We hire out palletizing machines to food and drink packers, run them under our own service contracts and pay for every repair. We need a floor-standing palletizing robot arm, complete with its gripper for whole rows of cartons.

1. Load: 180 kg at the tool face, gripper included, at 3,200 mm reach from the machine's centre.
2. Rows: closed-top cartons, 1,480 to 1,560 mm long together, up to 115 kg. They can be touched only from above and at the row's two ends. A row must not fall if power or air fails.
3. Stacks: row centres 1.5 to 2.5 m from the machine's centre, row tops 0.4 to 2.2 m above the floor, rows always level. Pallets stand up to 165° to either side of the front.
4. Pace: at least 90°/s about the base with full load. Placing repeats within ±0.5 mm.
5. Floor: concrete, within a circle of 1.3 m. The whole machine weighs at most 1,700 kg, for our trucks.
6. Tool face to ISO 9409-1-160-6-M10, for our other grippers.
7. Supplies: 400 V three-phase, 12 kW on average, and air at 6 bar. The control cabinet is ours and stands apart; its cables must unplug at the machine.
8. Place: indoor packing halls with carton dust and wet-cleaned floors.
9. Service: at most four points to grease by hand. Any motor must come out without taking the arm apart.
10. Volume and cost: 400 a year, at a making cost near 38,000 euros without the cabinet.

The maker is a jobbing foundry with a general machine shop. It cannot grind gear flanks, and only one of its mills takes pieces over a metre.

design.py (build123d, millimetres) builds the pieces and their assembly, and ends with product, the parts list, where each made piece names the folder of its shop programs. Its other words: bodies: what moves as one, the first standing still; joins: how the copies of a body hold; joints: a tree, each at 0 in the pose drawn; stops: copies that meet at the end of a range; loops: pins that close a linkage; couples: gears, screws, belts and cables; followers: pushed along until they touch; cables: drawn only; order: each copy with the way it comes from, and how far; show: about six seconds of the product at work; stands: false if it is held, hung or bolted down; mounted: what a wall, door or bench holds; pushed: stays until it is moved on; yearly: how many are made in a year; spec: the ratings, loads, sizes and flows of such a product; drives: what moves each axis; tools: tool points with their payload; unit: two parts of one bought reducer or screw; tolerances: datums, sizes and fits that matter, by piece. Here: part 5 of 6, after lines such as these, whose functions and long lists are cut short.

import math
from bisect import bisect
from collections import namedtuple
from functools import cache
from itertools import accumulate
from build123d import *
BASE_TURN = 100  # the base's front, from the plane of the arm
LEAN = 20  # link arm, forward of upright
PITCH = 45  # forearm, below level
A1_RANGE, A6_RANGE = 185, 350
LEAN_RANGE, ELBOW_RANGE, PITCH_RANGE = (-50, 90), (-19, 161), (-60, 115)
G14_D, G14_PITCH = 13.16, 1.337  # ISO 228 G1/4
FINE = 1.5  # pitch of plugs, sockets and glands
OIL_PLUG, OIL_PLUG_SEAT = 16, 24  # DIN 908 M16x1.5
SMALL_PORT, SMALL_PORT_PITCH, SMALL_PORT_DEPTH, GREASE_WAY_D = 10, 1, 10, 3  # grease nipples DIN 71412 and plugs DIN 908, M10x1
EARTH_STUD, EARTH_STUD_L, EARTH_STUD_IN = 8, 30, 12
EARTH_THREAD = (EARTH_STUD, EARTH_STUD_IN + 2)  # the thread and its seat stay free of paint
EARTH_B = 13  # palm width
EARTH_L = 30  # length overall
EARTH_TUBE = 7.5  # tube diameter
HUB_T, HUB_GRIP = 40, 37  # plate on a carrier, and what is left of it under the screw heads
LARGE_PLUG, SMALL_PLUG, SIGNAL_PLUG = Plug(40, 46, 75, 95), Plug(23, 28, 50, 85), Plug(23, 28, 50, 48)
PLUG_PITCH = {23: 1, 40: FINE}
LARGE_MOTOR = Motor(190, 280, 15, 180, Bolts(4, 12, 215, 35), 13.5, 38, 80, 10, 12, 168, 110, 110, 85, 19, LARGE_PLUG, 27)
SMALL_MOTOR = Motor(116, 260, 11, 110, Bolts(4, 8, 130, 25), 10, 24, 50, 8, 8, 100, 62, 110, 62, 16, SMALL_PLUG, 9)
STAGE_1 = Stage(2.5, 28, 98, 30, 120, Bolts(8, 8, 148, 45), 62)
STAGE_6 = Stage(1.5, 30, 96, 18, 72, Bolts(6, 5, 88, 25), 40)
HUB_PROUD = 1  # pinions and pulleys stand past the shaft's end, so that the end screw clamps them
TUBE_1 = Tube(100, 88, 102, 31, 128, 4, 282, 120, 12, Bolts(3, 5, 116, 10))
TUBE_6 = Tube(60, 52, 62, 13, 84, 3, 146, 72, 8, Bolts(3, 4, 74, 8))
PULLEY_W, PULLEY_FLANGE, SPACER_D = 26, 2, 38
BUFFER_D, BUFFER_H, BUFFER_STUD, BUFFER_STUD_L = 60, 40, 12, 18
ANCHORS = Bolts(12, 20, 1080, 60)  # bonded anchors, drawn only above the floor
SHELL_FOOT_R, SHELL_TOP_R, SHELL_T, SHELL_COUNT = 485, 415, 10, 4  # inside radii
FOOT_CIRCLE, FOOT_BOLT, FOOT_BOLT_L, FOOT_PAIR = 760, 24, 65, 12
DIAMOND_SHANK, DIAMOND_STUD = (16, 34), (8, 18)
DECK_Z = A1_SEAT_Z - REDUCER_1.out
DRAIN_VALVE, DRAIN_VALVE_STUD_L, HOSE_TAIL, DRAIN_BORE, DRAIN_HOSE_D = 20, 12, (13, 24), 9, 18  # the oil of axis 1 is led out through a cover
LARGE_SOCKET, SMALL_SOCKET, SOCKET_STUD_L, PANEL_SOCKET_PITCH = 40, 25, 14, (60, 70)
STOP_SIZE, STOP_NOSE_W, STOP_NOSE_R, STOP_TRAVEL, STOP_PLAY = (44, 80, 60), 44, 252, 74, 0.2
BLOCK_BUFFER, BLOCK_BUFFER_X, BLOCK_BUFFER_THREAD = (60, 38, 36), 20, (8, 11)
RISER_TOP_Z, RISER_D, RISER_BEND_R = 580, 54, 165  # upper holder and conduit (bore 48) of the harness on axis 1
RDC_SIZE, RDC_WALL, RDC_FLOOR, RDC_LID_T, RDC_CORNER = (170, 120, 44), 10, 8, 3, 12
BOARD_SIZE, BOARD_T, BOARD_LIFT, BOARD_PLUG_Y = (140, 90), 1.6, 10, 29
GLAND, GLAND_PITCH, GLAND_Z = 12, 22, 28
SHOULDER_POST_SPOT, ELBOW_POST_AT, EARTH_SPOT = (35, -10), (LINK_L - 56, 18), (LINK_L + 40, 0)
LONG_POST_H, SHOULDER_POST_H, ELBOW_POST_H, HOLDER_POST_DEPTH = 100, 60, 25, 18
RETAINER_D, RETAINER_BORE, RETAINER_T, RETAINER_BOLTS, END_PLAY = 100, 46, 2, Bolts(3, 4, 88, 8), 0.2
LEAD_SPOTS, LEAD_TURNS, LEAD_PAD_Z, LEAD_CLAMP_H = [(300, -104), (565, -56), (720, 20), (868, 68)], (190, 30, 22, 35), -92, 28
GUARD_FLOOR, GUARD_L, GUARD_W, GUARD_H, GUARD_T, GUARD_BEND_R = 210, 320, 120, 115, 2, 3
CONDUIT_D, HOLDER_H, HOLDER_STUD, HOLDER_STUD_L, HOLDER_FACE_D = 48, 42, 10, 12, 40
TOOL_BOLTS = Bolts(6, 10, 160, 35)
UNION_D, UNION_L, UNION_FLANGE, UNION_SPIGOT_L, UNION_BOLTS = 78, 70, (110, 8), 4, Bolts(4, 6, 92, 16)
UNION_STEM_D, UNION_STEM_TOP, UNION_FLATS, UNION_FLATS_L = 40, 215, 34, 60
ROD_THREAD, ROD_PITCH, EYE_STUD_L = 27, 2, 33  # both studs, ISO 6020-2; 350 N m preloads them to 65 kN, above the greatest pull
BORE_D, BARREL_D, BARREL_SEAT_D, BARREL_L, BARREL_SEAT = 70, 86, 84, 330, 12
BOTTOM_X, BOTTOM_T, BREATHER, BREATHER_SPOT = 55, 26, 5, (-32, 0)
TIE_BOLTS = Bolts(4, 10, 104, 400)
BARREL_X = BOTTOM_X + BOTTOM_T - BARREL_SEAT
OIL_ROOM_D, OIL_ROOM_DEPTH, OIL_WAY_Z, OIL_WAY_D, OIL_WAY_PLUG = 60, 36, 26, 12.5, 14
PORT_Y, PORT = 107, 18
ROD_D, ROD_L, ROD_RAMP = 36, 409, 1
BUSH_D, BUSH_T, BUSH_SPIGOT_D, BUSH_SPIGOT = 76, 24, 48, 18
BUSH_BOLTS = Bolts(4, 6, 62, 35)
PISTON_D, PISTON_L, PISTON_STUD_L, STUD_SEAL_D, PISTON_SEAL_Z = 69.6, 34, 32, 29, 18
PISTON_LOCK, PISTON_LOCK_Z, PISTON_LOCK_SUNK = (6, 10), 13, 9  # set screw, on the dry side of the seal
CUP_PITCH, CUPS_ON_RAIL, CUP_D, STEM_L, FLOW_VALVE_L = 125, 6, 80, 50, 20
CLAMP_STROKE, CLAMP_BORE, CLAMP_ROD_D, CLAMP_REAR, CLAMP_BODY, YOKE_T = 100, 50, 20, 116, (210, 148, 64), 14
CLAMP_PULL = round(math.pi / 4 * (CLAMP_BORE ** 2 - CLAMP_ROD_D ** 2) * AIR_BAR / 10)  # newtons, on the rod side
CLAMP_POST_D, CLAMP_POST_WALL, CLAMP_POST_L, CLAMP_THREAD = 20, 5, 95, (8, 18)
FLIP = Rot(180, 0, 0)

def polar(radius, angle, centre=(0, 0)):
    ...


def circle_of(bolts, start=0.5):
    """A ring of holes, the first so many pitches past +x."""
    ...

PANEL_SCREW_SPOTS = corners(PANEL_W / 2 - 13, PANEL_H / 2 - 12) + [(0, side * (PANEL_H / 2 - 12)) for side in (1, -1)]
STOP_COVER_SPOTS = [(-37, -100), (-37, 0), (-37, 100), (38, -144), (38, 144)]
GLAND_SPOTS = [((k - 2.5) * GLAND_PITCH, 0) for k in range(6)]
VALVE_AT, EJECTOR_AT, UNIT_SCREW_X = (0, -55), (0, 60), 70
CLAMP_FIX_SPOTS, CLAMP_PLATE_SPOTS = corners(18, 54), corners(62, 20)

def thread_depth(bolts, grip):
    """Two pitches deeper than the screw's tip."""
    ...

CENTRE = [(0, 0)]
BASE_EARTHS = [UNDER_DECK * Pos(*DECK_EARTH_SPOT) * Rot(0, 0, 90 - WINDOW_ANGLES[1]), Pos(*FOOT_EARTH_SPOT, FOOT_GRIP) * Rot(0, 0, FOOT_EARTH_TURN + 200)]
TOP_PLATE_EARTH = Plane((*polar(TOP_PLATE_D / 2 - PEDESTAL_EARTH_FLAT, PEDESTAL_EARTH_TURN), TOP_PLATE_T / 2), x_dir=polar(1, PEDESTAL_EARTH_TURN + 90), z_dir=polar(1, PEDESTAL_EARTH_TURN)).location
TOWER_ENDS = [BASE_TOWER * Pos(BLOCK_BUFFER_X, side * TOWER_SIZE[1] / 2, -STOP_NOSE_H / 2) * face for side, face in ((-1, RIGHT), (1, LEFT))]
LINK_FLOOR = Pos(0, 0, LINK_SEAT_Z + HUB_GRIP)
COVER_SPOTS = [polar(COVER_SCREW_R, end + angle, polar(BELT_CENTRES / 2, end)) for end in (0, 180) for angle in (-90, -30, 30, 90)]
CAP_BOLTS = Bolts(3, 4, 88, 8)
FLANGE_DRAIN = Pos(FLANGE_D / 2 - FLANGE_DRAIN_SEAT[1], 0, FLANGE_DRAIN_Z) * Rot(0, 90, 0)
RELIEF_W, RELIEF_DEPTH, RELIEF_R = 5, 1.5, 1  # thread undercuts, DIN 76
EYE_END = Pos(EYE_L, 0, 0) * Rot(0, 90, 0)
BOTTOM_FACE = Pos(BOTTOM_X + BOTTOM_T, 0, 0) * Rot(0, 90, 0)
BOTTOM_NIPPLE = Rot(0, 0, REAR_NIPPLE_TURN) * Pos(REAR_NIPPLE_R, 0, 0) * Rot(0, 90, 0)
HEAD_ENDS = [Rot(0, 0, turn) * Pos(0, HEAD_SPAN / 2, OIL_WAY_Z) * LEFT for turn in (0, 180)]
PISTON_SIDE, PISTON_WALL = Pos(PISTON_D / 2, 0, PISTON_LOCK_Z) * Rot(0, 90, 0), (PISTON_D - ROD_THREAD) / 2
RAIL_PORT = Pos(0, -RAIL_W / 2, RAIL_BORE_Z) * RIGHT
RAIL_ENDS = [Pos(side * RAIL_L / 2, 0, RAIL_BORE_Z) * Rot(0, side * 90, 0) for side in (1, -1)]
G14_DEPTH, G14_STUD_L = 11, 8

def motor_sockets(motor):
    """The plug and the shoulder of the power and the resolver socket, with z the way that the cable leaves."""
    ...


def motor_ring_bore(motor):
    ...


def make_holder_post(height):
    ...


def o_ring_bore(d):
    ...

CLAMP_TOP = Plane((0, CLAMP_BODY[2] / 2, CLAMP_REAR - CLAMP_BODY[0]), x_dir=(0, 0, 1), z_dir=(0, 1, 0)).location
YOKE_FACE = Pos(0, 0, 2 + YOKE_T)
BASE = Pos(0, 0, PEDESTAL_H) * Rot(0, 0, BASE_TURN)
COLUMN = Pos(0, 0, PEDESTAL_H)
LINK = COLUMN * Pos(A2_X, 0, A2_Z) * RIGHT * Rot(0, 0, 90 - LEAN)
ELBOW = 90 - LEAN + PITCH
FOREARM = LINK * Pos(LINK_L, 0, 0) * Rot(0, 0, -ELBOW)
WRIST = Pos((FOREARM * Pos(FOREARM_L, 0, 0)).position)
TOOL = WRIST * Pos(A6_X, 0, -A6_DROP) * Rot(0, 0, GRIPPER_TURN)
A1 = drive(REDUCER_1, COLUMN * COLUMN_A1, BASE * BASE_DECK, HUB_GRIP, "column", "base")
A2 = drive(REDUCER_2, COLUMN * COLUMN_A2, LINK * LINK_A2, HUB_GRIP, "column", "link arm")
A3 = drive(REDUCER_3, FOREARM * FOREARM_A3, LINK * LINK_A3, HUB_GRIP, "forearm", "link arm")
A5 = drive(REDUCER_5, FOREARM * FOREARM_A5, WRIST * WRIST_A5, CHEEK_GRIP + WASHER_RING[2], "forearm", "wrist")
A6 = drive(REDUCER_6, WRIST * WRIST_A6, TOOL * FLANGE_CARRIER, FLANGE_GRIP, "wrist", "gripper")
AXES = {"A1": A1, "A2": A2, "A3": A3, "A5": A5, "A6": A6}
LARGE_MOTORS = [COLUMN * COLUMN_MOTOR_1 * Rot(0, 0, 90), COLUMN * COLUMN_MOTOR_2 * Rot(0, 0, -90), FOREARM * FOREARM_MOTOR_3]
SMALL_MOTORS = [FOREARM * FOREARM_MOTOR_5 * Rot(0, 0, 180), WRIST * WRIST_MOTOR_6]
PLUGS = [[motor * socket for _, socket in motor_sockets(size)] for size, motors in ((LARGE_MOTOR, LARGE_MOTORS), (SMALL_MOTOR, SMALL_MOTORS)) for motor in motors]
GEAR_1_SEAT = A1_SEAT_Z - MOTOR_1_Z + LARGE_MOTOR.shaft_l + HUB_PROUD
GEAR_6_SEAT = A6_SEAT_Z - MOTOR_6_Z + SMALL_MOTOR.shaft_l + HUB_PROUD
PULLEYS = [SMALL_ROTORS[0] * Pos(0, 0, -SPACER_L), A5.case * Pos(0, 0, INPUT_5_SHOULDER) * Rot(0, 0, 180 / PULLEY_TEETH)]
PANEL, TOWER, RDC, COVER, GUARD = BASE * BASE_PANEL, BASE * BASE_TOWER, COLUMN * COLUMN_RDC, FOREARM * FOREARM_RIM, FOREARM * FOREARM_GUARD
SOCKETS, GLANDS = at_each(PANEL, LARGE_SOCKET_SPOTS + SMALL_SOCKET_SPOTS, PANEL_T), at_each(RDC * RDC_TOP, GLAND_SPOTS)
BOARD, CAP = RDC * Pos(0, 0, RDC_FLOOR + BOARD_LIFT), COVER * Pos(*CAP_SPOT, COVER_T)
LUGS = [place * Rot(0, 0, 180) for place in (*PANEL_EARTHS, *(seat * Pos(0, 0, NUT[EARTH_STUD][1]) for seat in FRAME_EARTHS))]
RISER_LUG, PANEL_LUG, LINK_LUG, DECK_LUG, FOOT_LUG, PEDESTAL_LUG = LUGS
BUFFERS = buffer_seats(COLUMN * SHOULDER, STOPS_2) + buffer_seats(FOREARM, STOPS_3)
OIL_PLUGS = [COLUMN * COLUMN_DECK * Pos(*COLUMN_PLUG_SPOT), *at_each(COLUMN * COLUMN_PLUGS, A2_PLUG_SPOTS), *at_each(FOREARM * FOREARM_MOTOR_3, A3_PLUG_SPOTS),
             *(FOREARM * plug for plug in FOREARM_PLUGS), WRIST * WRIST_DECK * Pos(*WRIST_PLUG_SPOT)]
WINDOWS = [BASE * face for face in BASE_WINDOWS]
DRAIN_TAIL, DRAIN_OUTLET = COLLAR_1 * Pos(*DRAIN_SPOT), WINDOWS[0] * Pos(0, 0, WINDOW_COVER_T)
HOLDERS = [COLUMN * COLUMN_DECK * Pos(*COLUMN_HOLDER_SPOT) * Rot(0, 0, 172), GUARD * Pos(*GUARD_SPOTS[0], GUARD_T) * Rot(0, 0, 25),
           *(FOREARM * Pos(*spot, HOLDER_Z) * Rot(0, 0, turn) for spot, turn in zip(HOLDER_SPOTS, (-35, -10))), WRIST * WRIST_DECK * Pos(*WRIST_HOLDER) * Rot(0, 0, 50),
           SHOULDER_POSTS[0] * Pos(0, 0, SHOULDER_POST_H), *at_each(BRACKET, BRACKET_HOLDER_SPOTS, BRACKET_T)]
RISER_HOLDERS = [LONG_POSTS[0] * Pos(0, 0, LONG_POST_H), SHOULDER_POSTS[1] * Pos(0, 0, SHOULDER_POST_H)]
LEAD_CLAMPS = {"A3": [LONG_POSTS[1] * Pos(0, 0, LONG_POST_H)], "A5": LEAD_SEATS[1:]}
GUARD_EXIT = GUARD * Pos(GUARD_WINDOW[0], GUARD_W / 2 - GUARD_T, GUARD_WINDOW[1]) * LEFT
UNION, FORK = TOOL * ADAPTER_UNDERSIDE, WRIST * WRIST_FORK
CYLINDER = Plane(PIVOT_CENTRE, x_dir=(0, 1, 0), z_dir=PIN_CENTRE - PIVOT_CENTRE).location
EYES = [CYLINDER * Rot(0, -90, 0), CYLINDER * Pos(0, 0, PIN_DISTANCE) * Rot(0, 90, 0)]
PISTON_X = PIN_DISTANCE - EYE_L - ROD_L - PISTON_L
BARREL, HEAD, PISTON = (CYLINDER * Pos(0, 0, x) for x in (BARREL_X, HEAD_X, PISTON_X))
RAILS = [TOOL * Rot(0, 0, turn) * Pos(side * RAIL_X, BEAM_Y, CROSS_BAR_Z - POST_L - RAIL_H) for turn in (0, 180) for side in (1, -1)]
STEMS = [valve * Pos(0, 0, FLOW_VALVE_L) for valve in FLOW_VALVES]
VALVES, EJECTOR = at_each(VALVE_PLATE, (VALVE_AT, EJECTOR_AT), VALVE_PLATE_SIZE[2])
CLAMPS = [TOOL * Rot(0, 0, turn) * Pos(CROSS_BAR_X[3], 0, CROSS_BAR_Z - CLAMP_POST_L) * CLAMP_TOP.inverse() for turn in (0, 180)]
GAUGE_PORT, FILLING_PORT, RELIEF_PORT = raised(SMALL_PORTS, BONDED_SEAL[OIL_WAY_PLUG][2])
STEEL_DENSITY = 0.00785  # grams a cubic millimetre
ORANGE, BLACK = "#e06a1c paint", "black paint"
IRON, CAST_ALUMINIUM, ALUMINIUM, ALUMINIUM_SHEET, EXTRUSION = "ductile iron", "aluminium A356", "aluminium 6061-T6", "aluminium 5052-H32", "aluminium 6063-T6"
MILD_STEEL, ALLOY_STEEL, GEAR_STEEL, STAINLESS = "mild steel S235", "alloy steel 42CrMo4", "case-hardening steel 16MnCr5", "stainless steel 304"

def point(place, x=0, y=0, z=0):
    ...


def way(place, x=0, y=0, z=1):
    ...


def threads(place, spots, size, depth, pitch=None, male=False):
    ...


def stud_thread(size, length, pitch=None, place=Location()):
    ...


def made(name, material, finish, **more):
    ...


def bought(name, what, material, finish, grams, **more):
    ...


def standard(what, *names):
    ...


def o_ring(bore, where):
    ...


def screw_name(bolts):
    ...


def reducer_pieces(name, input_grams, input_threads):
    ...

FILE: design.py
def motor_pieces(size, motor, what):
    grams = 1000 * motor.kg
    sockets = [thread for plug, place in motor_sockets(motor) for thread in stud_thread(plug.thread, 12, PLUG_PITCH[plug.thread], place * FLIP)]
    return {**bought(f"{size} motor housing", what, "aluminium", BLACK, 0.22 * grams, threads=sockets),
            **bought(f"{size} motor stator", what, "steel", "copper", 0.38 * grams),
            **bought(f"{size} motor rotor", what, "steel", "bright steel", 0.25 * grams, threads=end_thread(motor, motor.shaft_l)),
            **bought(f"{size} motor bearing", what, "bearing steel", "bright steel", 0.02 * grams),
            **bought(f"{size} motor brake", what, "steel", "grey steel", 0.1 * grams),
            **bought(f"{size} motor resolver", what, "steel", "brass", 0.01 * grams),
            **standard(screw_name(motor.bolts), f"{size} motor screw"), **o_ring(motor_ring_bore(motor), f"{size} motor")}


def plug_nut(plug):
    return threads(FLIP, CENTRE, plug.thread, 14, PLUG_PITCH[plug.thread])


def holder_post(name, height):
    both_ends = stud_thread(HOLDER_STUD, HOLDER_STUD_L) + threads(Pos(0, 0, height), CENTRE, HOLDER_STUD, HOLDER_POST_DEPTH)
    return bought(name, f"hexagon standoff M{HOLDER_STUD} x {height}, male and female", "steel", "zinc steel", make_holder_post(height).volume * STEEL_DENSITY, threads=both_ends)


def end_thread(motor, length):
    return threads(Pos(0, 0, -length) * FLIP, CENTRE, motor.end_screw, 2.5 * motor.end_screw)


def sleeve_threads(stage, seat):
    return threads(Pos(0, 0, seat) * FLIP, circle_of(stage.bolts), stage.bolts.size, thread_depth(stage.bolts, stage.width))


CUP_UNIT = "bellows suction cup 80 mm, silicone, 170 N, on a spring plunger G1/4"
CLAMP_UNIT = f"guided air cylinder 50 x 100, pulls {CLAMP_PULL} N at 6 bar, with two position switches and a spring-applied rod lock that holds 2 kN, two 25 mm guide rods in four bushes, 200 N m"
PIVOT_UNIT = "sealed spherical roller bearing BS2-2208-2RS, 40 x 80 x 28, with grease groove, 90 kN static"
UNION_UNIT = "rotary union with slip ring and long stem, one air passage for 12 mm hose, 10 bar, 12 rings of 24 V 2 A"
SMALL_SOCKET_STUD = stud_thread(SMALL_SOCKET, SOCKET_STUD_L, FINE)
PIECES = {
    **made("Floor ring", MILD_STEEL, BLACK), **made("Pedestal shell", MILD_STEEL, BLACK), **made("Top plate", MILD_STEEL, BLACK, threads=threads(TOP_PLATE_EARTH, CENTRE, *EARTH_THREAD)),
    **made("Base frame", IRON, BLACK, threads=[thread for seat in BASE_EARTHS for thread in threads(seat, CENTRE, *EARTH_THREAD)]),
    **made("Rotating column", IRON, ORANGE), **made("Link arm", IRON, ORANGE, threads=threads(LINK_FLOOR, [EARTH_SPOT], *EARTH_THREAD)),
    # Both aluminium castings are solution treated and aged to T6 before they are machined.
    **made("Forearm", CAST_ALUMINIUM, ORANGE), **made("Swing frame", CAST_ALUMINIUM, ORANGE), **made("Tool flange", ALLOY_STEEL, "blackened steel"),
    **made("Connector panel", MILD_STEEL, BLACK), **made("Trailing stop", ALLOY_STEEL, "blackened steel"), **made("Stop cover", MILD_STEEL, BLACK),
    **made("A1 cable tube", STAINLESS, "stainless steel"), **made("A6 cable tube", STAINLESS, "stainless steel"),
    **made("A1 pinion", GEAR_STEEL, "bright steel"), **made("A1 centre gear", GEAR_STEEL, "bright steel"),
    **made("A6 pinion", GEAR_STEEL, "bright steel"), **made("A6 centre gear", GEAR_STEEL, "bright steel"),
    **made("Pulley spacer", "steel C45", "blackened steel"), **made("Belt cover", ALUMINIUM_SHEET, ORANGE), **made("Inspection cap", ALUMINIUM_SHEET, BLACK),
    **made("Hose guard", STAINLESS, "stainless steel"), **made("Resolver box", ALUMINIUM, BLACK), **made("Resolver lid", ALUMINIUM_SHEET, BLACK),
    **made("Resolver board", "FR4", "green"),
    **made("Pivot pin", GEAR_STEEL, "bright steel"), **made("Link pin", GEAR_STEEL, ORANGE), **made("Pin cap", "steel C45", BLACK),
    **made("Cylinder eye", "steel C45", BLACK, threads=threads(EYE_END, CENTRE, ROD_THREAD, EYE_STUD_L + 2 * ROD_PITCH, ROD_PITCH)),
    **made("Cylinder bottom", "steel C45", BLACK, threads=threads(BOTTOM_FACE, circle_of(TIE_BOLTS), TIE_BOLTS.size, BOTTOM_T)),
    **made("Cylinder barrel", "structural steel S355", BLACK), **made("Cylinder head", "steel C45", BLACK), **made("Guide bush", "phosphor bronze", "bronze"),
    **made("Piston", "steel C45", "bright steel", threads=threads(Pos(0, 0, PISTON_L), CENTRE, ROD_THREAD, PISTON_L, ROD_PITCH)),
    **made("Piston rod", ALLOY_STEEL, "chrome", threads=stud_thread(ROD_THREAD, PISTON_STUD_L - RELIEF_W, ROD_PITCH, Pos(0, 0, -RELIEF_W))
           + stud_thread(ROD_THREAD, EYE_STUD_L - RELIEF_W, ROD_PITCH, Pos(0, 0, ROD_L + RELIEF_W) * FLIP)),
    **made("Adapter plate", ALUMINIUM, "aluminium"), **made("Centring ring", STAINLESS, "stainless steel"), **made("Gripper beam", EXTRUSION, "aluminium"),
    **made("Beam sleeve", STAINLESS, "stainless steel"), **made("Cross bar", ALUMINIUM, "aluminium"), **made("Rail post", ALUMINIUM, "aluminium"), **made("Vacuum rail", EXTRUSION, "aluminium"),
    **made("Valve plate", ALUMINIUM_SHEET, "aluminium"), **made("Clamp plate", ALUMINIUM_SHEET, "aluminium"),
    **made("Bearing retainer", STAINLESS, "stainless steel"), **made("Conduit bracket", ALUMINIUM, "aluminium"), **made("Lid gasket", "foam", "black rubber"),
    **made("Input spacer", "steel C45", "blackened steel"), **made("Union fork", STAINLESS, "stainless steel"), **made("Clamp post", ALUMINIUM, "aluminium"),
    **made("Window cover", MILD_STEEL, BLACK), **made("Drain cover", MILD_STEEL, BLACK), **made("Window gasket", "foam", "black rubber"), **made("Panel gasket", "foam", "black rubber"),
    **made("Washer ring", "wear steel 450 HB", "zinc steel"),
    **reducer_pieces("A1", 6500, sleeve_threads(STAGE_1, GEAR_1_SEAT)), **reducer_pieces("A2", 1000, []), **reducer_pieces("A3", 1500, []),
    **reducer_pieces("A5", 600, end_thread(SMALL_MOTOR, PULLEY_W - HUB_PROUD)), **reducer_pieces("A6", 750, sleeve_threads(STAGE_6, GEAR_6_SEAT)),
    **motor_pieces("Large", LARGE_MOTOR, "AC servomotor 190, 400 V 6.5 kW, 36 N m, 4500 rpm, with resolver, thermistor and holding brake 60 N m"),
    **motor_pieces("Small", SMALL_MOTOR, "AC servomotor 116, 400 V 2 kW, 9 N m, 4500 rpm, with resolver, thermistor and holding brake 12 N m"),
    **bought("Large power plug", "keyed power plug M40, 6 pins, 630 V 70 A", "zinc", "nickel", 380, threads=plug_nut(LARGE_PLUG)),
    **bought("Small power plug", "keyed power plug M23, 6 pins, 630 V 30 A", "zinc", "nickel", 110, threads=plug_nut(SMALL_PLUG)),
    **bought("Signal plug", "keyed signal plug M23, 12 pins", "zinc", "nickel", 90, threads=plug_nut(SIGNAL_PLUG)),
    **bought("Power socket", "keyed panel socket M40, 6 pins, 630 V 70 A", "zinc", "nickel", 260, threads=stud_thread(LARGE_SOCKET, SOCKET_STUD_L, FINE)),
    **bought("Wrist power socket", "keyed panel socket M25, 12 pins, 630 V 30 A", "zinc", "nickel", 150, threads=SMALL_SOCKET_STUD),
    **bought("Signal socket", "keyed panel socket M25, 17 pins, 60 V 7 A", "zinc", "nickel", 80, threads=SMALL_SOCKET_STUD),
    **bought("Air coupling", "bulkhead air coupling M25 for 12 mm hose, 10 bar", "brass", "nickel", 120, threads=SMALL_SOCKET_STUD),
    **bought("Earth lug", "bare ring terminal 16 mm2, M8", "copper, tinned", "tin", 4.5),
    **bought("Earth washer", "spring lock washer M8, DIN 7980, square section, 8.1 x 12.7 x 2", "zinc steel", "zinc steel", 1),
    **standard(f"ROD M{EARTH_STUD}x{EARTH_STUD_L}", "Earth stud"), **standard(f"ISO4032 M{EARTH_STUD}", "Earth nut"),
    **bought("Timing pulley", "timing pulley HTD 8M, 28 teeth, bore 24 with keyway", "steel", "blackened steel", 620),
    **bought("Timing belt", "timing belt HTD 8M, 8 mm pitch, 20 wide, endless, 584 long", "rubber", "black rubber", 70, flexible=True),
    **bought("A1 tube seal", "shaft seal DIN3760 A 100 x 120 x 12, NBR", "rubber NBR", "black rubber", 75),
    **bought("A6 tube seal", "shaft seal DIN3760 A 60 x 72 x 8, NBR", "rubber NBR", "black rubber", 20),
    **bought("Input seal", "shaft seal DIN3760 A 32 x 45 x 7, NBR", "rubber NBR", "black rubber", 10),
    **bought("Rod seal", "rod seal U-cup 36 x 44 x 6, polyurethane", "TPU", "blue plastic", 5),
    **bought("Rod wiper", "wiper seal ISO 6195 A 36 x 44 x 5 / 8, polyurethane", "TPU", "blue plastic", 3.3),
    **bought("Piston seal", "piston seal ISO 7425-1 70 x 59 x 4.2, polyurethane slipper ring on an NBR energiser, 400 bar", "TPU", "blue plastic", 5),
    **bought("Guide band", "guide strip ISO 10766 4 x 1.55, PTFE with bronze, cut off the roll for a bore of 70", "PTFE", "brown plastic", 4, flexible=True),
    **bought("Piston set screw", "set screw M6 x 10 with brass pad and thread lock", "steel", "blackened steel", 1.6, threads=stud_thread(*PISTON_LOCK)),
    **bought("Large bonded seal", "bonded seal M18, 18.7 x 26 x 1.5, nitrile, 400 bar", "steel", "zinc steel", 2.3),
    **bought("Small bonded seal", "bonded seal M14, 14.7 x 22 x 1.5, nitrile, 400 bar", "steel", "zinc steel", 1.8),
    **bought("Large end washer", "washer ISO7094 M12", "steel", "zinc steel", 43), **bought("Small end washer", "washer ISO7094 M8", "steel", "zinc steel", 13),
    **bought("Large lock washer", "serrated conical lock washer M12, 13 x 18 x 1", "spring steel", "blackened steel", 1),
    **bought("Small lock washer", "serrated conical lock washer M8, 8.4 x 13 x 0.8", "spring steel", "blackened steel", 0.5), **standard("ISO7089 M8", "Small motor washer"),
    **bought("Stop buffer", "stop buffer 60 x 40, polyurethane 90 Shore A bonded on a steel base with stud M12, 100 kN", "TPU", "black rubber", 240, threads=stud_thread(BUFFER_STUD, BUFFER_STUD_L)),
    **bought("Block buffer", "block buffer 60 x 38 x 36, polyurethane 90 Shore A bonded on a steel base with nut M8, 70 kN", "TPU", "black rubber", 170, threads=threads(FLIP, CENTRE, *BLOCK_BUFFER_THREAD)),
    **bought("A6 drain plug", "screw plug DIN908 M10x1 with sealing ring", "steel", "zinc steel", 7.3, threads=stud_thread(SMALL_PORT, 8, SMALL_PORT_PITCH)),
    **bought("Grease nipple", "grease nipple M10x1, DIN 71412 A, straight", "steel", "zinc steel", 6.1, threads=stud_thread(SMALL_PORT, 5.5, SMALL_PORT_PITCH)),
    **bought("Oil plug", "screw plug DIN908 M16x1.5 with sealing ring", "steel", "zinc steel", 24, threads=stud_thread(OIL_PLUG, 12, FINE)),
    **bought("Oil way plug", "screw plug DIN908 M14x1.5 with sealing ring", "steel", "zinc steel", 18, threads=stud_thread(OIL_WAY_PLUG, 12, FINE)),
    **bought("Rail plug", "screw plug G1/4 with sealing ring", "brass", "nickel", 13, threads=stud_thread(G14_D, G14_STUD_L, G14_PITCH)),
    **bought("Conduit holder", "conduit holder 48 with stud M10", "PA6", "dark grey plastic", 90, threads=stud_thread(HOLDER_STUD, HOLDER_STUD_L)),
    **bought("Riser holder", "conduit holder 54 with swivel ring and stud M10", "PA6", "dark grey plastic", 100, threads=stud_thread(HOLDER_STUD, HOLDER_STUD_L)),
    **bought("A3 cable clamp", "rubber-lined cable clamp 20 with stud M10", "PA6", "dark grey plastic", 35, threads=stud_thread(HOLDER_STUD, HOLDER_STUD_L)),
    **bought("A5 cable clamp", "rubber-lined cable clamp 16 with stud M10", "PA6", "dark grey plastic", 32, threads=stud_thread(HOLDER_STUD, HOLDER_STUD_L)),
    **bought("Grommet", "rubber grommet for a 60 mm hole, 60 x 50, 2 mm panel", "rubber EPDM", "black rubber", 13),
    **bought("Core cap", "rubber sealing plug for an 82 mm hole", "rubber EPDM", "black rubber", 50),
    **bought("Drain hose tail", "hose tail M16x1.5 with sealing ring, for self-gripping push-on hose 12 mm", "steel", "zinc steel", 45, threads=stud_thread(OIL_PLUG, 12, FINE)),
    **bought("Drain valve", "oil drain valve M20x1.5 with cap, opened by the service hose, with a tail for self-gripping push-on hose 12 mm", "brass", "brass", 130,
             threads=stud_thread(DRAIN_VALVE, DRAIN_VALVE_STUD_L, FINE)),
    **holder_post("Long post", LONG_POST_H), **holder_post("Shoulder post", SHOULDER_POST_H), **holder_post("Elbow post", ELBOW_POST_H),
    **bought("Standoff", "hexagon standoff M3 x 10, male and female", "brass", "nickel", 2, threads=stud_thread(3, 6) + threads(Pos(0, 0, BOARD_LIFT), CENTRE, 3, 7)),
    **bought("Needle bearing", "needle bearing NK 40/20, 40 x 50 x 20, 56 kN static", "bearing steel", "bright steel", 83),
    **bought("Pivot bearing inner ring", PIVOT_UNIT, "bearing steel", "bright steel", 230), **bought("Pivot bearing outer ring", PIVOT_UNIT, "bearing steel", "bright steel", 340),
    **bought("Eye seal", "sealing ring G 40 x 50 x 4 for needle bearings, NBR", "rubber NBR", "black rubber", 4),
    **bought("Breather", "sintered breather M5", "brass", "brass", 2, threads=stud_thread(BREATHER, 5)),
    **bought("Filling coupling", "filling and test coupling M14x1.5 with check valve and cap, 400 bar", "steel", "zinc steel", 80, threads=stud_thread(OIL_WAY_PLUG, 12, FINE)),
    **bought("Accumulator", "diaphragm accumulator 0.75 l, 250 bar, nitrogen, M18x1.5", "steel", BLACK, 3200, threads=stud_thread(PORT, 12, FINE)),
    **bought("Pressure gauge", "pressure gauge 40 mm, 315 bar, back entry M14x1.5", "steel", BLACK, 90, threads=stud_thread(OIL_WAY_PLUG, 12, FINE)),
    **bought("Bursting disc", "bursting disc plug M14x1.5, relieves at 250 bar", "steel", "zinc steel", 45, threads=stud_thread(OIL_WAY_PLUG, 12, FINE)),
    **bought("Union housing", UNION_UNIT, "aluminium", "aluminium", 750), **bought("Union stem", UNION_UNIT, "aluminium", "aluminium", 850),
    **bought("Flow valve", "vacuum flow valve G1/4, male and female, whose ball shuts off an uncovered cup", "aluminium", "aluminium", 16,
             threads=stud_thread(G14_D, G14_STUD_L, G14_PITCH) + threads(Pos(0, 0, FLOW_VALVE_L), CENTRE, G14_D, G14_DEPTH, G14_PITCH)),
    **bought("Push-in fitting", "push-in fitting G1/4 for 8 mm hose", "brass", "nickel", 18, threads=stud_thread(G14_D, G14_STUD_L, G14_PITCH)),
    **bought("Cup stem", CUP_UNIT, "brass", "nickel", 75, threads=stud_thread(G14_D, G14_STUD_L, G14_PITCH)),
    **bought("Suction cup", CUP_UNIT, "silicone rubber", "#8a4526 plastic", 39, flexible=True),
    **bought("Valve terminal", "valve terminal 24 V 12 W, six latching and two spring-return solenoid valves, with vacuum switch, CANopen node and eight inputs", "aluminium", "dark grey plastic", 1000),
    **bought("Vacuum ejector", "multi-stage vacuum ejector, 6 bar, with silencer and check valve", "aluminium", "black plastic", 600),
    **bought("Clamp cylinder", CLAMP_UNIT, "aluminium", "aluminium", 3800, threads=threads(CLAMP_TOP, CLAMP_FIX_SPOTS, *CLAMP_THREAD)),
    **bought("Clamp yoke", CLAMP_UNIT, "steel", "bright steel", 3100, threads=threads(YOKE_FACE, CLAMP_PLATE_SPOTS, 8, YOKE_T)),
    **standard("BEARING 6205", "Input bearing inner ring", "Input bearing outer ring"), **standard("GLAND M12", "Cable gland"),
    **o_ring(o_ring_bore(BARREL_SEAT_D), "Barrel"), **o_ring(o_ring_bore(STUD_SEAL_D), "Rod"), **o_ring(o_ring_bore(TUBE_1.seat_d), "A1 tube"), **o_ring(o_ring_bore(TUBE_6.seat_d), "A6 tube"),
    **o_ring(o_ring_bore(BUSH_SPIGOT_D), "Bush"),
    **standard(f"ROD M{ANCHORS.size}x{ANCHORS.length}", "Anchor stud"), **standard("ISO4032 M20", "Anchor nut"), **standard("ISO7089 M20", "Anchor washer"),
    **standard(f"ISO4017 M{FOOT_BOLT}x{FOOT_BOLT_L}", "Foot bolt"), **standard("ISO7089 M24", "Foot washer"),
    **standard("ISO2338 20x50", "Foot pin"), **standard("ISO2338 10x20", "Flange pin"),
    **bought("Diamond pin", "diamond locating pin 20 g6 x 20, shank 16 g6 x 34 with an M8 stud, hardened and ground", "steel", "bright steel", 95, threads=stud_thread(*DIAMOND_STUD, place=Pos(0, 0, -DIAMOND_SHANK[1]))),
    **bought("Pin washer", "washer ISO 7094 8, 9 x 28 x 3", "steel", "zinc steel", 13), **standard("ISO4032 M8", "Pin nut"),
    **standard(f"ROD M{TIE_BOLTS.size}x{TIE_BOLTS.length}", "Tie rod"), **standard("ISO4032 M10", "Tie rod nut"),  # grade 10.9
    **standard("ISO4762 M3x6", "Board screw"), **standard("ISO4762 M4x8", "Inspection cap screw", "Retainer screw", "Lid screw"), **standard("ISO7380 M4x8", "A6 tube screw"),
    **standard("ISO4762 M5x10", "Valve plate screw", "A1 tube screw"), **standard("ISO4762 M5x12", "Unit screw"), **standard(screw_name(STAGE_6.bolts), "A6 gear screw"),
    **standard("ISO4762 M6x16", "Panel screw", "Window screw", "Belt cover screw", "Box screw", "Union screw"), **standard("ISO4762 M6x12", "Fork screw"),
    **standard(screw_name(BUSH_BOLTS), "Bush screw"), **standard("ISO4762 M8x130", "Clamp cylinder screw"),
    **standard("ISO4762 M8x20", "Small end screw", "Clamp plate screw"), **standard("ISO4762 M8x25", "Stop cover screw", "Keeper screw"), **standard(screw_name(STAGE_1.bolts), "A1 gear screw"),
    **standard("ISO4762 M10x16", "Guard screw"), **standard("ISO4762 M10x25", "Bracket screw"), **standard(screw_name(TOOL_BOLTS), "Tool screw"),
    **standard("ISO4762 M10x120", "Outer frame screw"), **standard("ISO4762 M10x140", "Inner frame screw"),
    **standard("ISO4762 M12x45", "A2 input screw"), **standard("ISO4762 M12x80", "A3 input screw"),
    **bought("Input key", "parallel key DIN6885 A 8 x 7 x 18", "steel", "bright steel", 7),
    **standard("ISO4762 M12x25", "Large end screw"), **standard("ISO4762 M12x40", "Pin cap screw"), **standard("ISO4762 M8x35", "Buffer screw"),
}

# ---------------------------------------------------------------- what moves as one


def copies(name, last, first=1):
    return [f"{name}-{k}" for k in range(first, last + 1)]


def one(*names):
    return [f"{name}-1" for name in names]


def case_parts(name):
    return one(f"{name} reducer case", f"{name} output seal") + copies(f"{name} main bearing", 2)


def carrier_parts(name):
    return one(f"{name} reducer carrier", f"{name} cycloid discs") + copies(f"{name} crankshaft", 3)


def case_screws(name):
    return copies(f"{name} case screw", AXES[name].reducer.case_bolts.count)


def output_screws(name):
    return copies(f"{name} output screw", AXES[name].reducer.out_bolts.count)


MOTOR_OF = {"A1": ("Large", 1), "A2": ("Large", 2), "A3": ("Large", 3), "A5": ("Small", 1), "A6": ("Small", 2)}


def motor_part(name, part):
    size, k = MOTOR_OF[name]
    return f"{size} motor {part}-{k}"


def motor_parts(name):
    size, k = MOTOR_OF[name]
    return [motor_part(name, part) for part in ("housing", "stator", "brake", "resolver")] + copies(f"{size} motor bearing", 2 * k, 2 * k - 1)


def motor_screws(name):
    size, k = MOTOR_OF[name]
    return copies(f"{size} motor screw", 4 * k, 4 * k - 3)


def motor_washers(name):
    size, k = MOTOR_OF[name]
    return copies("Small motor washer", 4 * k, 4 * k - 3) if size == "Small" else []


def motor_o_ring(name):
    """Motor 5 stands on the dry belt room, and needs none."""
    return {"A5": [], "A6": one("Small motor O-ring")}.get(name, [motor_part(name, "O-ring")])


def motor_plugs(name):
    size, k = MOTOR_OF[name]
    return [f"{size} power plug-{k}", f"Signal plug-{list(AXES).index(name) + 1}"]


def motor_side(name):
    return case_parts(name) + one(f"{name} O-ring") + case_screws(name) + motor_parts(name) + motor_o_ring(name) + motor_washers(name) + motor_screws(name) + motor_plugs(name)


def output_side(name):
    return carrier_parts(name) + one(f"{name} carrier O-ring") + output_screws(name)


def earth_point(k):
    return [f"Earth stud-{k}", f"Earth nut-{k}", f"Earth lug-{k}", f"Earth washer-{k}", f"Earth nut-{k + len(LUGS)}"]


def small_end(k):
    return [f"Small end washer-{k}", f"Small lock washer-{k}", f"Small end screw-{k}"]


EYE_FITTINGS = ["Eye seal-1", *copies("Needle bearing", 2), "Eye seal-2"]
PIVOT_KEEPER = ["Large end washer-2", "Large lock washer-5", "Pin cap screw-2"]
CUP_COUNT = len(STEMS)
BODIES = {
    "base": one("Floor ring", "Top plate", "Base frame") + output_side("A1"),
    "trailing stop": one("Trailing stop"),
    "column": one("Rotating column", "A1 tube seal", "Conduit holder", "Pivot pin", "Pivot bearing inner ring", "Pin cap", "Pin cap screw", "Resolver box", "Resolver board", "Lid gasket", "Resolver lid")
    + ["Large lock washer-4", "Shoulder post-2", "Riser holder-2"] + PIVOT_KEEPER + motor_side("A1") + motor_side("A2") + copies("Stop buffer", 2) + copies("Oil plug", 3) + copies("Cable gland", 6)
    + [copy for name in ("Box screw", "Standoff", "Board screw", "Lid screw") for copy in copies(name, 4)],
    "link arm": one("Link arm", "Link pin", "Shoulder post", "Conduit bracket") + ["Grease nipple-2"] + copies("Keeper screw", 2) + output_side("A2") + output_side("A3")
    + copies("Elbow post", 2) + copies("Bracket screw", 2) + copies("Conduit holder", 8, 6) + earth_point(3),
    "forearm": one("Forearm", "Timing belt", "Input bearing outer ring", "Input seal", "Bearing retainer", "Belt cover", "Inspection cap", "Hose guard", "Guard screw") + motor_side("A3") + motor_side("A5")
    + copies("Stop buffer", 4, 3) + copies("Oil plug", 7, 4) + copies("Retainer screw", RETAINER_BOLTS.count) + copies("Belt cover screw", len(COVER_SPOTS)) + copies("Inspection cap screw", CAP_BOLTS.count) + copies("Conduit holder", 4, 2)
    + ["Grommet-1", "Long post-2", "A3 cable clamp-1"] + copies("A5 cable clamp", 3) + copies("Core cap", 2),
    "wrist": one("Swing frame", "Washer ring", "A6 tube seal", "Union stem", "Union fork") + ["Conduit holder-5", "Oil plug-8"] + copies("Fork screw", 2) + output_side("A5") + motor_side("A6"),
    "gripper": one("Tool flange", "A6 cable tube", "A6 tube O-ring", "A6 drain plug", "Adapter plate", "Centring ring", "Union housing", "Flange pin", "Valve plate", "Valve terminal", "Vacuum ejector") + output_side("A6")
    + [copy for name, count in (("Tool screw", 6), ("Gripper beam", 2), ("Beam sleeve", 8), ("Cross bar", 4), ("Rail post", 8), ("Vacuum rail", 4), ("Inner frame screw", 4), ("Outer frame screw", 4),
                                ("Rail plug", 8), ("Push-in fitting", 4), ("Cup stem", CUP_COUNT), ("Suction cup", CUP_COUNT), ("Valve plate screw", 4), ("Unit screw", 4),
                                ("Flow valve", CUP_COUNT), ("Union screw", 4), ("Clamp post", 8), ("Clamp cylinder", 2), ("Clamp cylinder screw", 8), ("A6 tube screw", TUBE_6.bolts.count)) for copy in copies(name, count)],
    **{f"clamp {k}": [f"Clamp yoke-{k}", f"Clamp plate-{k}"] + copies("Clamp plate screw", 4 * k, 4 * k - 3) for k in (1, 2)},
    "balancer cylinder": one("Cylinder bottom", "Pivot bearing outer ring", "Grease nipple", "Breather", "Cylinder barrel", "Cylinder head", "Guide bush", "Rod seal", "Rod wiper", "Bush O-ring")
    + one("Pressure gauge", "Filling coupling", "Bursting disc", "Oil way plug") + copies("Large bonded seal", 2) + copies("Small bonded seal", 3)
    + copies("Barrel O-ring", 2) + copies("Accumulator", 2) + copies("Tie rod", 4) + copies("Tie rod nut", 4) + copies("Bush screw", 4),
    "balancer rod": one("Piston rod", "Rod O-ring", "Piston", "Piston set screw", "Piston seal", "Cylinder eye") + copies("Guide band", 2) + EYE_FITTINGS,
    "A1 input": one("A1 reducer input", "A1 centre gear") + copies("A1 gear screw", STAGE_1.bolts.count),
    "A1 rotor": [motor_part("A1", "rotor")] + one("A1 pinion", "Large end washer", "Large lock washer", "Large end screw"),
    "A2 rotor": [motor_part("A2", "rotor"), "A2 reducer input-1", "Large lock washer-2", "A2 input screw-1"],
    "A3 rotor": [motor_part("A3", "rotor"), "A3 reducer input-1", "Large lock washer-3", "A3 input screw-1"],
    "A5 input": one("A5 reducer input", "A5 input support bearing", "Input key", "Input spacer", "Input bearing inner ring") + ["Timing pulley-2"] + small_end(2),
    "A5 rotor": [motor_part("A5", "rotor")] + one("Pulley spacer", "Timing pulley") + small_end(1),
    "A6 input": one("A6 reducer input", "A6 centre gear") + copies("A6 gear screw", STAGE_6.bolts.count),
    "A6 rotor": [motor_part("A6", "rotor"), "A6 pinion-1"] + small_end(3),
}


def hinge(name, on, moves, place, axis=None, span=None):
    return {"name": name, "type": "hinge", "on": on, "moves": moves, "at": point(place), "axis": axis or way(place), **({"range": list(span)} if span else {})}


def slide(name, on, place, axis, span):
    return {"name": name, "type": "slide", "on": on, "moves": name, "at": point(place), "axis": axis, "range": list(span)}


ABOVE, BELOW, ITS_LEFT, ITS_RIGHT = [0, 0, 1], [0, 0, -1], [0, 1, 0], [0, -1, 0]
STROKE = (BARREL_X - PISTON_X, BARREL_X + BARREL_L - PISTON_L - PISTON_X)
JOINTS = [
    hinge("A1", "base", "column", A1.case, ABOVE, (BASE_TURN - A1_RANGE, BASE_TURN + A1_RANGE)),
    hinge("A2", "column", "link arm", A2.case, ITS_LEFT, [end - LEAN for end in LEAN_RANGE]),
    hinge("A3", "link arm", "forearm", A3.case, ITS_LEFT, [end - ELBOW for end in ELBOW_RANGE]),
    hinge("A5", "forearm", "wrist", A5.case, ITS_LEFT, [PITCH - end for end in PITCH_RANGE[::-1]]),
    hinge("A6", "wrist", "gripper", A6.case, ABOVE, (-A6_RANGE, A6_RANGE)),
    *(hinge(f"{name} input", AXES[name].case_body, f"{name} input", AXES[name].case) for name in ("A1", "A5", "A6")),
    *(hinge(f"{name} rotor", axis.case_body, f"{name} rotor", motor) for (name, axis), motor in zip(AXES.items(), LARGE_MOTORS + SMALL_MOTORS)),
    hinge("balancer cylinder", "column", "balancer cylinder", CYLINDER, ITS_LEFT),
    slide("balancer rod", "balancer cylinder", PISTON, way(CYLINDER), STROKE),
    slide("trailing stop", "base", TOWER, way(TOWER, 0, 1, 0), (-STOP_TRAVEL, STOP_TRAVEL)),
    *(slide(f"clamp {k}", "gripper", clamp, way(clamp), (0, CLAMP_STROKE)) for k, clamp in enumerate(CLAMPS, 1)),
]


# ---------------------------------------------------------------- order of assembly
# Screws, studs and rod ends that have no lock washer go in with thread lock.
# The input gears of reducers 2 and 3 go in on their motors' shafts; they are listed with the units that they are sold with


def put(what, side=None, travel=150, **more):
    return {"put": [what] if isinstance(what, str) else what, **({"from": side, "travel": travel} if side else {}), **more}


def in_turn(side, *things, travel=150):
    return [put(what, side, travel) for what in things]


def group(name, steps, side=None, travel=150, **more):
    """Builds a group aside, and puts it in."""
    return [{"group": name, "steps": steps}, put(f"@{name}", side, travel, **more)]


def fit_reducer(name, stage=None):
    out, back = way(AXES[name].case), way(AXES[name].case, z=-1)
    unit = [put(case_parts(name) + carrier_parts(name) + one(f"{name} reducer input") + one("A5 input support bearing") * (name == "A5")),
            put(f"{name} O-ring-1", back, 200), put(f"{name} carrier O-ring-1", out)]
    gear = in_turn(back, f"{name} centre gear-1", copies(f"{name} gear screw", stage.bolts.count)) if stage else []
    return group(f"{name} reducer", unit + gear, out, 350) + [put(case_screws(name), out, 250)]


def fit_motor(name, *on_shaft):
    k = list(AXES).index(name)
    motor, unit = (LARGE_MOTORS + SMALL_MOTORS)[k], motor_parts(name) + [motor_part(name, "rotor")]
    on_bench = in_turn(way(motor, z=-1), *motor_o_ring(name), *on_shaft)
    steps = group(f"{name} motor", [put(unit)] + on_bench, way(motor), 550) if on_bench else [put(unit, way(motor), 300)]
    return steps + in_turn(way(motor), *filter(None, (motor_washers(name), motor_screws(name))), travel=450) + [put(motor_plugs(name), way(PLUGS[k][0]), 60)]


def fit_tube(name, tube):
    steps = group(f"{name} tube", [put(f"{name} cable tube-1"), put(f"{name} tube O-ring-1", ABOVE, 2 * tube.length)], BELOW, 2 * tube.length)
    return steps + [put(copies(f"{name} tube screw", tube.bolts.count), BELOW, 2 * tube.length)]


def fit_buffers(*numbers):
    return [put(f"Stop buffer-{k}", path=[[30 * v for v in way(BUFFERS[k - 1])], [0, -200, 0]]) for k in numbers]


def fit_plugs(*numbers):
    return [put(f"Oil plug-{k}", way(OIL_PLUGS[k - 1]), 500) for k in numbers]


FORWARD, BACKWARD = way(CYLINDER), way(CYLINDER, z=-1)
PEDESTAL_STEPS = [put("Floor ring-1"), *(put(f"Pedestal shell-{k + 1}", way(Rot(0, 0, 360 * k / SHELL_COUNT), 1, 1, 1), 700) for k in range(SHELL_COUNT)),
                  *in_turn(ABOVE, "Top plate-1", one("Foot pin", "Diamond pin")), *in_turn(BELOW, "Pin washer-1", "Pin nut-1", travel=900),
                  *in_turn(ABOVE, *(copies(f"Anchor {part}", ANCHORS.count) for part in ("stud", "washer", "nut")), travel=900), *in_turn(way(PEDESTAL_LUG), *earth_point(6))]
PANEL_STEPS = [put("Connector panel-1"), *(step for k in (1, 2) for step in in_turn(way(PANEL), *earth_point(k)[:2]) + in_turn(way(PANEL, z=-1), *earth_point(k)[2:])),
               put(copies("Power socket", 3) + one("Wrist power socket", "Signal socket", "Air coupling"), way(PANEL))]
BASE_STEPS = [put("Base frame-1"), put(copies("Block buffer", 2), ABOVE), *(put(f"Buffer screw-{k}", way(BASE * end), 350) for k, end in enumerate(TOWER_ENDS, 1)),
              *in_turn(ABOVE, "Trailing stop-1", "Stop cover-1", copies("Stop cover screw", len(STOP_COVER_SPOTS))),
              *in_turn(BELOW, *earth_point(4), travel=300), *in_turn(ABOVE, *earth_point(5), travel=400),
              put("Panel gasket-1", way(PANEL)), *group("panel", PANEL_STEPS, way(PANEL)), put(copies("Panel screw", len(PANEL_SCREW_SPOTS)), way(PANEL))]
COLUMN_STEPS = [put("Rotating column-1"), put("Pivot pin-1", ITS_RIGHT), *in_turn(ITS_LEFT, *PIVOT_KEEPER, travel=450), *fit_reducer("A1", STAGE_1), *group("base frame", BASE_STEPS, BELOW, 300),
                *in_turn(BELOW, output_screws("A1"), "Drain hose tail-1", "Long post-1", "Riser holder-1", travel=500), *fit_tube("A1", TUBE_1), *fit_plugs(1, 2, 3),
                *in_turn(ABOVE, "A1 tube seal-1", "Conduit holder-1", travel=500), *in_turn(ITS_LEFT, "Shoulder post-2", "Riser holder-2", travel=400)]
WINDOW_STEPS = [*(step for k, cover in enumerate(one("Drain cover") + copies("Window cover", 3), 1)
                  for step in in_turn(way(WINDOWS[k - 1]), f"Window gasket-{k}", cover, copies("Window screw", 4 * k, 4 * k - 3))), put("Drain valve-1", way(DRAIN_OUTLET))]
BOX_STEPS = [*in_turn(ITS_LEFT, "Resolver box-1", copies("Box screw", 4), copies("Standoff", 4), "Resolver board-1", copies("Board screw", 4), travel=600),
             put(copies("Cable gland", 6), ABOVE, 250), *in_turn(ITS_LEFT, "Lid gasket-1", "Resolver lid-1", copies("Lid screw", 4), travel=600)]
FOREARM_STEPS = [put("Forearm-1"), *fit_reducer("A3"), *fit_motor("A3"), *in_turn(ITS_RIGHT, "Large lock washer-3", "A3 input screw-1", travel=300), *fit_buffers(3, 4), *fit_reducer("A5"), *fit_motor("A5"),
                 *fit_plugs(4, 5, 6, 7),
                 *in_turn(ITS_RIGHT, "Input seal-1", one("Input bearing inner ring", "Input bearing outer ring"), "Bearing retainer-1", copies("Retainer screw", RETAINER_BOLTS.count), one("Pulley spacer", "Input spacer")),
                 put("Input key-1", path=[[6 * v for v in way(PULLEYS[1], 1, 0, 0)], [0, -100, 0]]),
                 *group("belt drive", [put(copies("Timing pulley", 2)), put("Timing belt-1", in_place="wound")], ITS_RIGHT),  # the endless belt is looped over the loose pulleys
                 *in_turn(ITS_RIGHT, copies("Small end washer", 2), copies("Small lock washer", 2), copies("Small end screw", 2), "Belt cover-1", copies("Belt cover screw", len(COVER_SPOTS)), "Inspection cap-1",
                          copies("Inspection cap screw", CAP_BOLTS.count), copies("Conduit holder", 4, 3)),
                 *in_turn(ITS_LEFT, copies("Core cap", 2), "Long post-2", one("A3 cable clamp") + copies("A5 cable clamp", 3))]
WRIST_STEPS = [put("Swing frame-1"), *fit_reducer("A6", STAGE_6), *in_turn(BELOW, "Tool flange-1", output_screws("A6"), "Flange pin-1", travel=200), *fit_tube("A6", TUBE_6),
               put("A6 drain plug-1", way(TOOL * FLANGE_DRAIN)), *in_turn(ABOVE, "A6 tube seal-1", ["Oil plug-8", "Conduit holder-5"], travel=250), *fit_motor("A6", "A6 pinion-1", *small_end(3))]
PISTON_STEPS = [put("Piston rod-1"), *in_turn(BACKWARD, "Rod O-ring-1", "Piston-1"), put("Piston set screw-1", way(PISTON * PISTON_SIDE)),
                put("Piston seal-1", BACKWARD), put(copies("Guide band", 2), in_place="wound")]
HEAD_STEPS = [put("Cylinder head-1"), *in_turn(BACKWARD, copies("Large bonded seal", 2), copies("Accumulator", 2)), put("Oil way plug-1", way(HEAD * HEAD_ENDS[0])),
              *in_turn(way(GAUGE_PORT), copies("Small bonded seal", 2), one("Pressure gauge", "Filling coupling")), *in_turn(way(RELIEF_PORT), "Small bonded seal-3", "Bursting disc-1")]
GLAND_STEPS = [put("Guide bush-1"), *in_turn(FORWARD, "Rod seal-1", "Rod wiper-1"), put("Bush O-ring-1", BACKWARD)]
BALANCER_STEPS = [put("Cylinder bottom-1"), put(one("Pivot bearing inner ring", "Pivot bearing outer ring"), ITS_LEFT), put("Breather-1", BACKWARD), put("Grease nipple-1", way(EYES[0] * BOTTOM_NIPPLE)),
                  *group("barrel", [put("Cylinder barrel-1"), put("Barrel O-ring-1", BACKWARD), put("Barrel O-ring-2", FORWARD)], FORWARD),
                  *group("piston", PISTON_STEPS, FORWARD, 350), *group("head", HEAD_STEPS, FORWARD, 600), *in_turn(FORWARD, copies("Tie rod", 4), copies("Tie rod nut", 4), travel=650),
                  *group("gland", GLAND_STEPS, FORWARD, 650), put(copies("Bush screw", 4), FORWARD, 650),
                  *group("eye", [put("Cylinder eye-1"), *in_turn(way(EYES[1]), *EYE_FITTINGS)], FORWARD)]
HARNESS_STEPS = [*in_turn(ITS_RIGHT, one("Shoulder post") + copies("Elbow post", 2), "Conduit holder-6", travel=250),
                 *group("bracket", [put("Conduit bracket-1"), put(copies("Conduit holder", 8, 7), ITS_RIGHT)], path=[[148 * v for v in way(LINK, 1, 0, 0)], [0, -200, 0]]),
                 *in_turn(ITS_RIGHT, copies("Bracket screw", 2), *earth_point(3), travel=250)]


def rail_steps(k):
    rail = RAILS[k]
    return [put(f"Vacuum rail-{k + 1}"), *(put(f"Rail plug-{2 * k + j}", way(rail * end)) for j, end in enumerate(RAIL_ENDS, 1)), put(f"Push-in fitting-{k + 1}", way(rail * RAIL_PORT)),
            put(copies("Flow valve", CUPS_ON_RAIL * (k + 1), CUPS_ON_RAIL * k + 1), BELOW), *(put([f"Cup stem-{j}", f"Suction cup-{j}"], BELOW) for j in range(CUPS_ON_RAIL * k + 1, CUPS_ON_RAIL * (k + 1) + 1))]


def clamp_steps(k):
    return [put(copies("Clamp post", 4 * k, 4 * k - 3), BELOW, 300), put([f"Clamp cylinder-{k}", f"Clamp yoke-{k}"], BELOW, 300), put(copies("Clamp cylinder screw", 4 * k, 4 * k - 3), ABOVE),
            *in_turn(way(CLAMPS[k - 1]), f"Clamp plate-{k}", copies("Clamp plate screw", 4 * k, 4 * k - 3))]


def beam_steps(k):
    return group(f"beam {k}", [put(f"Gripper beam-{k}"), put(copies("Beam sleeve", 4 * k, 4 * k - 3), ABOVE)], BELOW)


GRIPPER_STEPS = [put("Adapter plate-1"), *in_turn(BELOW, one("Union housing", "Union stem"), copies("Union screw", 4), travel=300), *beam_steps(1), *beam_steps(2), *in_turn(BELOW, copies("Cross bar", 4), copies("Rail post", 8)),
                 *(step for k in range(len(RAILS)) for step in group(f"rail {k + 1}", rail_steps(k), BELOW)),
                 *in_turn(ABOVE, copies("Inner frame screw", 4), copies("Outer frame screw", 4), "Valve plate-1", copies("Valve plate screw", 4), one("Valve terminal", "Vacuum ejector"),
                          copies("Unit screw", 4), "Centring ring-1", travel=200), *clamp_steps(1), *clamp_steps(2)]
ORDER = [
    *PEDESTAL_STEPS, *group("base and column", COLUMN_STEPS, ABOVE), *in_turn(ABOVE, copies("Foot washer", 8), copies("Foot bolt", 8), travel=100),
    *fit_motor("A1", "A1 pinion-1", "Large end washer-1", "Large lock washer-1", "Large end screw-1"), *fit_reducer("A2"), *fit_motor("A2"),
    *in_turn(ITS_RIGHT, "Large lock washer-2", "A2 input screw-1", travel=300), *fit_buffers(1, 2), *BOX_STEPS,
    *in_turn(ITS_RIGHT, "Link arm-1", output_screws("A2"), travel=300),
    *group("forearm", FOREARM_STEPS, ITS_LEFT, 300), put(output_screws("A3"), ITS_RIGHT, 300),
    *in_turn(way(GUARD), "Hose guard-1", ["Guard screw-1", "Conduit holder-2"]), put("Grommet-1", ITS_LEFT), *HARNESS_STEPS,  # until now the forearm hung by two eye bolts in the guard's threads
    *group("wrist", WRIST_STEPS, ITS_LEFT, 400), *in_turn(ITS_LEFT, "Washer ring-1", output_screws("A5")),
    *group("counterbalance", BALANCER_STEPS, ITS_RIGHT, 250, turn={"at": point(CYLINDER), "axis": ITS_LEFT, "angle": 12}),
    *in_turn(ITS_RIGHT, "Pin cap-1", "Large lock washer-4", "Pin cap screw-1", "Link pin-1", copies("Keeper screw", 2), "Grease nipple-2", travel=250),
    *group("gripper", GRIPPER_STEPS, BELOW, 300), put(copies("Tool screw", TOOL_BOLTS.count), BELOW, 400), *in_turn(ABOVE, "Union fork-1", copies("Fork screw", 2), travel=300),
    *WINDOW_STEPS,
]


# ---------------------------------------------------------------- harness
X, Y, Z, BACK, DROP = (1, 0, 0), (0, 1, 0), (0, 0, 1), (-1, 0, 0), (0, 0, -1)
FRAMES = {"base": BASE, "column": COLUMN, "link arm": LINK, "forearm": FOREARM, "wrist": WRIST, "gripper": TOOL}


def via(link, *stations):
    """Stations of a route, each (point, heading) in that link's own frame."""
    return [[link, point(FRAMES[link], *at), way(FRAMES[link], *heading)] for at, heading in stations]


def on(link, place, at, heading):
    return [[link, point(place, *at), way(place, *heading)]]


def through_holder(link, k, along=0):
    return on(link, HOLDERS[k], (along, 0, HOLDER_H), X)


def backward(route):
    return [[link, at, [-v for v in heading]] for link, at, heading in route[::-1]]


def strand(route, angle, radius=14):
    """A route beside the middle of a conduit."""
    side, laid_beside = Vector(0.3, 0.5, 0.8), []
    for link, at, heading in route:
        side = (side - Vector(heading) * side.dot(Vector(heading))).normalized()
        u, v = polar(radius, angle)
        laid_beside.append([link, list(Vector(at) + side * u + Vector(heading).cross(side) * v), heading])
    return laid_beside


def cable(d, route, finish="black rubber"):
    return {"d": d, "finish": finish, "through": route}


# The harness of axis 1 stays inside the base, 24 mm above its foot: one quarter bend from a holder under the deck, then up the cable tube to a holder on the column.
# The nine lines fill 47% of the conduit, which swivels in its holders. They are torsion cables for 360 degrees a metre, laid straight with the column to the front, and twist 290 at most.
RISER_FOOT_Z = DECK_Z - HUB_GRIP - LONG_POST_H - HOLDER_H
RISER_BEND = [((x - RISER_BEND_R, 0, z + RISER_FOOT_Z + RISER_BEND_R), (-z, 0, x)) for x, z in (polar(RISER_BEND_R, angle) for angle in (-90, -60, -30, 0))]
BASE_RUN = on("base", RISER_HOLDERS[0], (-20, 0, HOLDER_H), X) + via("base", *RISER_BEND)
RISER_LOOP = BASE_RUN + on("column", RISER_HOLDERS[1], (16, 0, HOLDER_H), X)
SHOULDER_LOOP = (through_holder("column", 0, -20)
                 + via("column", ((-220, 156, 500), (-1, -0.1, -0.15)), ((-390, 0, 440), (-0.2, -1, -0.15)), ((-345, -215, 430), (0.5, -0.85, 0.05)), ((-120, -360, 465), (1, -0.2, 0.08)))
                 + through_holder("link arm", 5) + via("link arm", ((300, 0, 240), X)))
ELBOW_LOOP = (through_holder("link arm", 6, -60) + through_holder("link arm", 6, 30) + via("link arm", ((1330, 15, 316), (0.6, -0.43, 0.6)))
              + via("forearm", ((240, 210, 160), (0.27, 0, -0.92))) + through_holder("forearm", 1, 18))
TOOL_LOOP = (through_holder("link arm", 7, -60) + through_holder("link arm", 7, 10) + via("link arm", ((1306, -56, 320), (0.55, -0.4, 0.7)))
             + via("forearm", ((403, 172, 200), (0.56, -0.33, -0.74))) + through_holder("forearm", 2) + through_holder("forearm", 3)
             + via("forearm", ((1000, -88, 132), (1, -0.22, 0))) + via("wrist", ((40, -165, -90), (1, 0.05, 0.1))) + through_holder("wrist", 4, 16))
MOTOR_LINK = {name: axis.case_body for name, axis in AXES.items()}


def into_plug(name, k):
    plug, _ = motor_sockets(LARGE_MOTOR if MOTOR_OF[name][0] == "Large" else SMALL_MOTOR)[k]
    return on(MOTOR_LINK[name], PLUGS[list(AXES).index(name)][k], (0, 0, plug.length), DROP)


def riser(socket, angle, offset=0):
    """From a socket of the base's panel up through axis 1."""
    return on("base", SOCKETS[socket], (offset, 0, -SOCKET_STUD_L), DROP) + strand(BASE_RUN, angle, 16.5) + strand(RISER_LOOP, angle - BASE_TURN, 16.5)[-1:]


def from_board(k):
    return on("column", BOARD, (GLAND_SPOTS[k][0], BOARD_PLUG_Y, GLAND_Z - RDC_FLOOR - BOARD_LIFT), Y) + on("column", GLANDS[k], (0, 0, 30), Z) + on("column", GLANDS[k], (0, -90, 110), (0, -1, 0))


def along_forearm(name, side):
    """From the grommet through the clamps to the last bend before the motor; side: how far the lead lies beside the middle of its pair."""
    clamps = [station for clamp in LEAD_CLAMPS[name] for station in on("forearm", clamp, (0, side, LEAD_CLAMP_H), X)]
    if name == "A3":
        return on("forearm", GUARD_EXIT, (-9, -side, GUARD_T / 2), (0.3, 0.1, 1)) + clamps + via("forearm", ((180, 160 + side, -292 - 3.5 * side), (-1, 0.05, -0.5)))
    return on("forearm", GUARD_EXIT, (9, side, GUARD_T / 2), (0.4, 0.2, 1)) + clamps + via("forearm", ((930, -122 - side, -148 - 3 * side), (1, -0.2, -0.6)))


def up_the_arm(target, angle, side=0):
    """From the mouth of the shoulder's conduit to the last bend before a motor or the hollow wrist."""
    x, y = polar(13, angle)
    route = strand(SHOULDER_LOOP, angle) + strand(ELBOW_LOOP if target in LEAD_CLAMPS else TOOL_LOOP, 2 * angle, 12)
    if target in LEAD_CLAMPS:
        return route + along_forearm(target, side)
    if target == "A6":
        return route + via("wrist", ((228 + x, 30 + y, 15), (-0.2, 0, 1)))
    return route


def into_union(x):
    return on("wrist", FORK, (x, UNION_FLATS / 2, HOLDER_H - 2), (0, -1, 0))


def union_to_valves(side):
    port = polar(UNION_D / 2, 15 * side)
    return via("gripper", ((*port, -47), (*port, 0)), ((130, 14 * side - 20, -47), (1, -0.3, 0))) + on("gripper", VALVES, (-VALVE_END, 18 * side, VALVE_PORT_Z), X)


RISER_TO_CONDUIT = via("column", ((22, 56, 660), (0.4, 1, 0)), ((44, 120, 585), (0, 0.15, -1)))
BOARD_TO_CONDUIT = via("column", ((-220, 200, 720), (1, 0.1, -0.45)), ((25, 155, 575), (0.3, -0.3, -1)))
LUG_MOUTH = (EARTH_L - EARTH_B / 2, 0, EARTH_TUBE / 2)
EARTH_WIRES = [
    on("base", RISER_LUG, LUG_MOUTH, X) + on("base", RISER_LUG, (50, 0, 35), Z) + RISER_LOOP + strand(RISER_TO_CONDUIT, 135, 18) + SHOULDER_LOOP
    + on("link arm", LINK_LUG, (280, 0, EARTH_TUBE / 2), BACK) + on("link arm", LINK_LUG, LUG_MOUTH, BACK),
    on("base", PANEL_LUG, LUG_MOUTH, X) + on("base", PANEL_LUG, (56, 0, 38), Z) + via("base", ((-215, 84, 145), (1, 0.2, 0.4))) + on("base", DECK_LUG, LUG_MOUTH, BACK),
    on("base", FOOT_LUG, LUG_MOUTH, X) + on("base", PEDESTAL_LUG, (78, -32, 10), (-0.4, 1, 0.2)) + on("base", PEDESTAL_LUG, LUG_MOUTH, BACK),
]
DRAIN_HOSE = (on("base", DRAIN_TAIL, (0, 0, 8 + HOSE_TAIL[1]), Z) + via("base", ((100, 90, 72), (0.25, 1, 0)))
              + on("base", DRAIN_OUTLET, (0, 0, -DRAIN_VALVE_STUD_L - HOSE_TAIL[1]), Z))
VALVE_END, VALVE_PORT_Z = UNIT_SCREW_X - 10, 23


def valve_hose(k, *stations, z=VALVE_PORT_Z):
    return on("gripper", VALVES, (VALVE_END, 8 * k - 28, z), X) + via("gripper", *stations)


def down_past_valves(k, z, x=510):
    return ((x, 8 * k - 70, (z + 8) / 2), DROP), ((x - 70, 8 * k - 50, z), BACK)
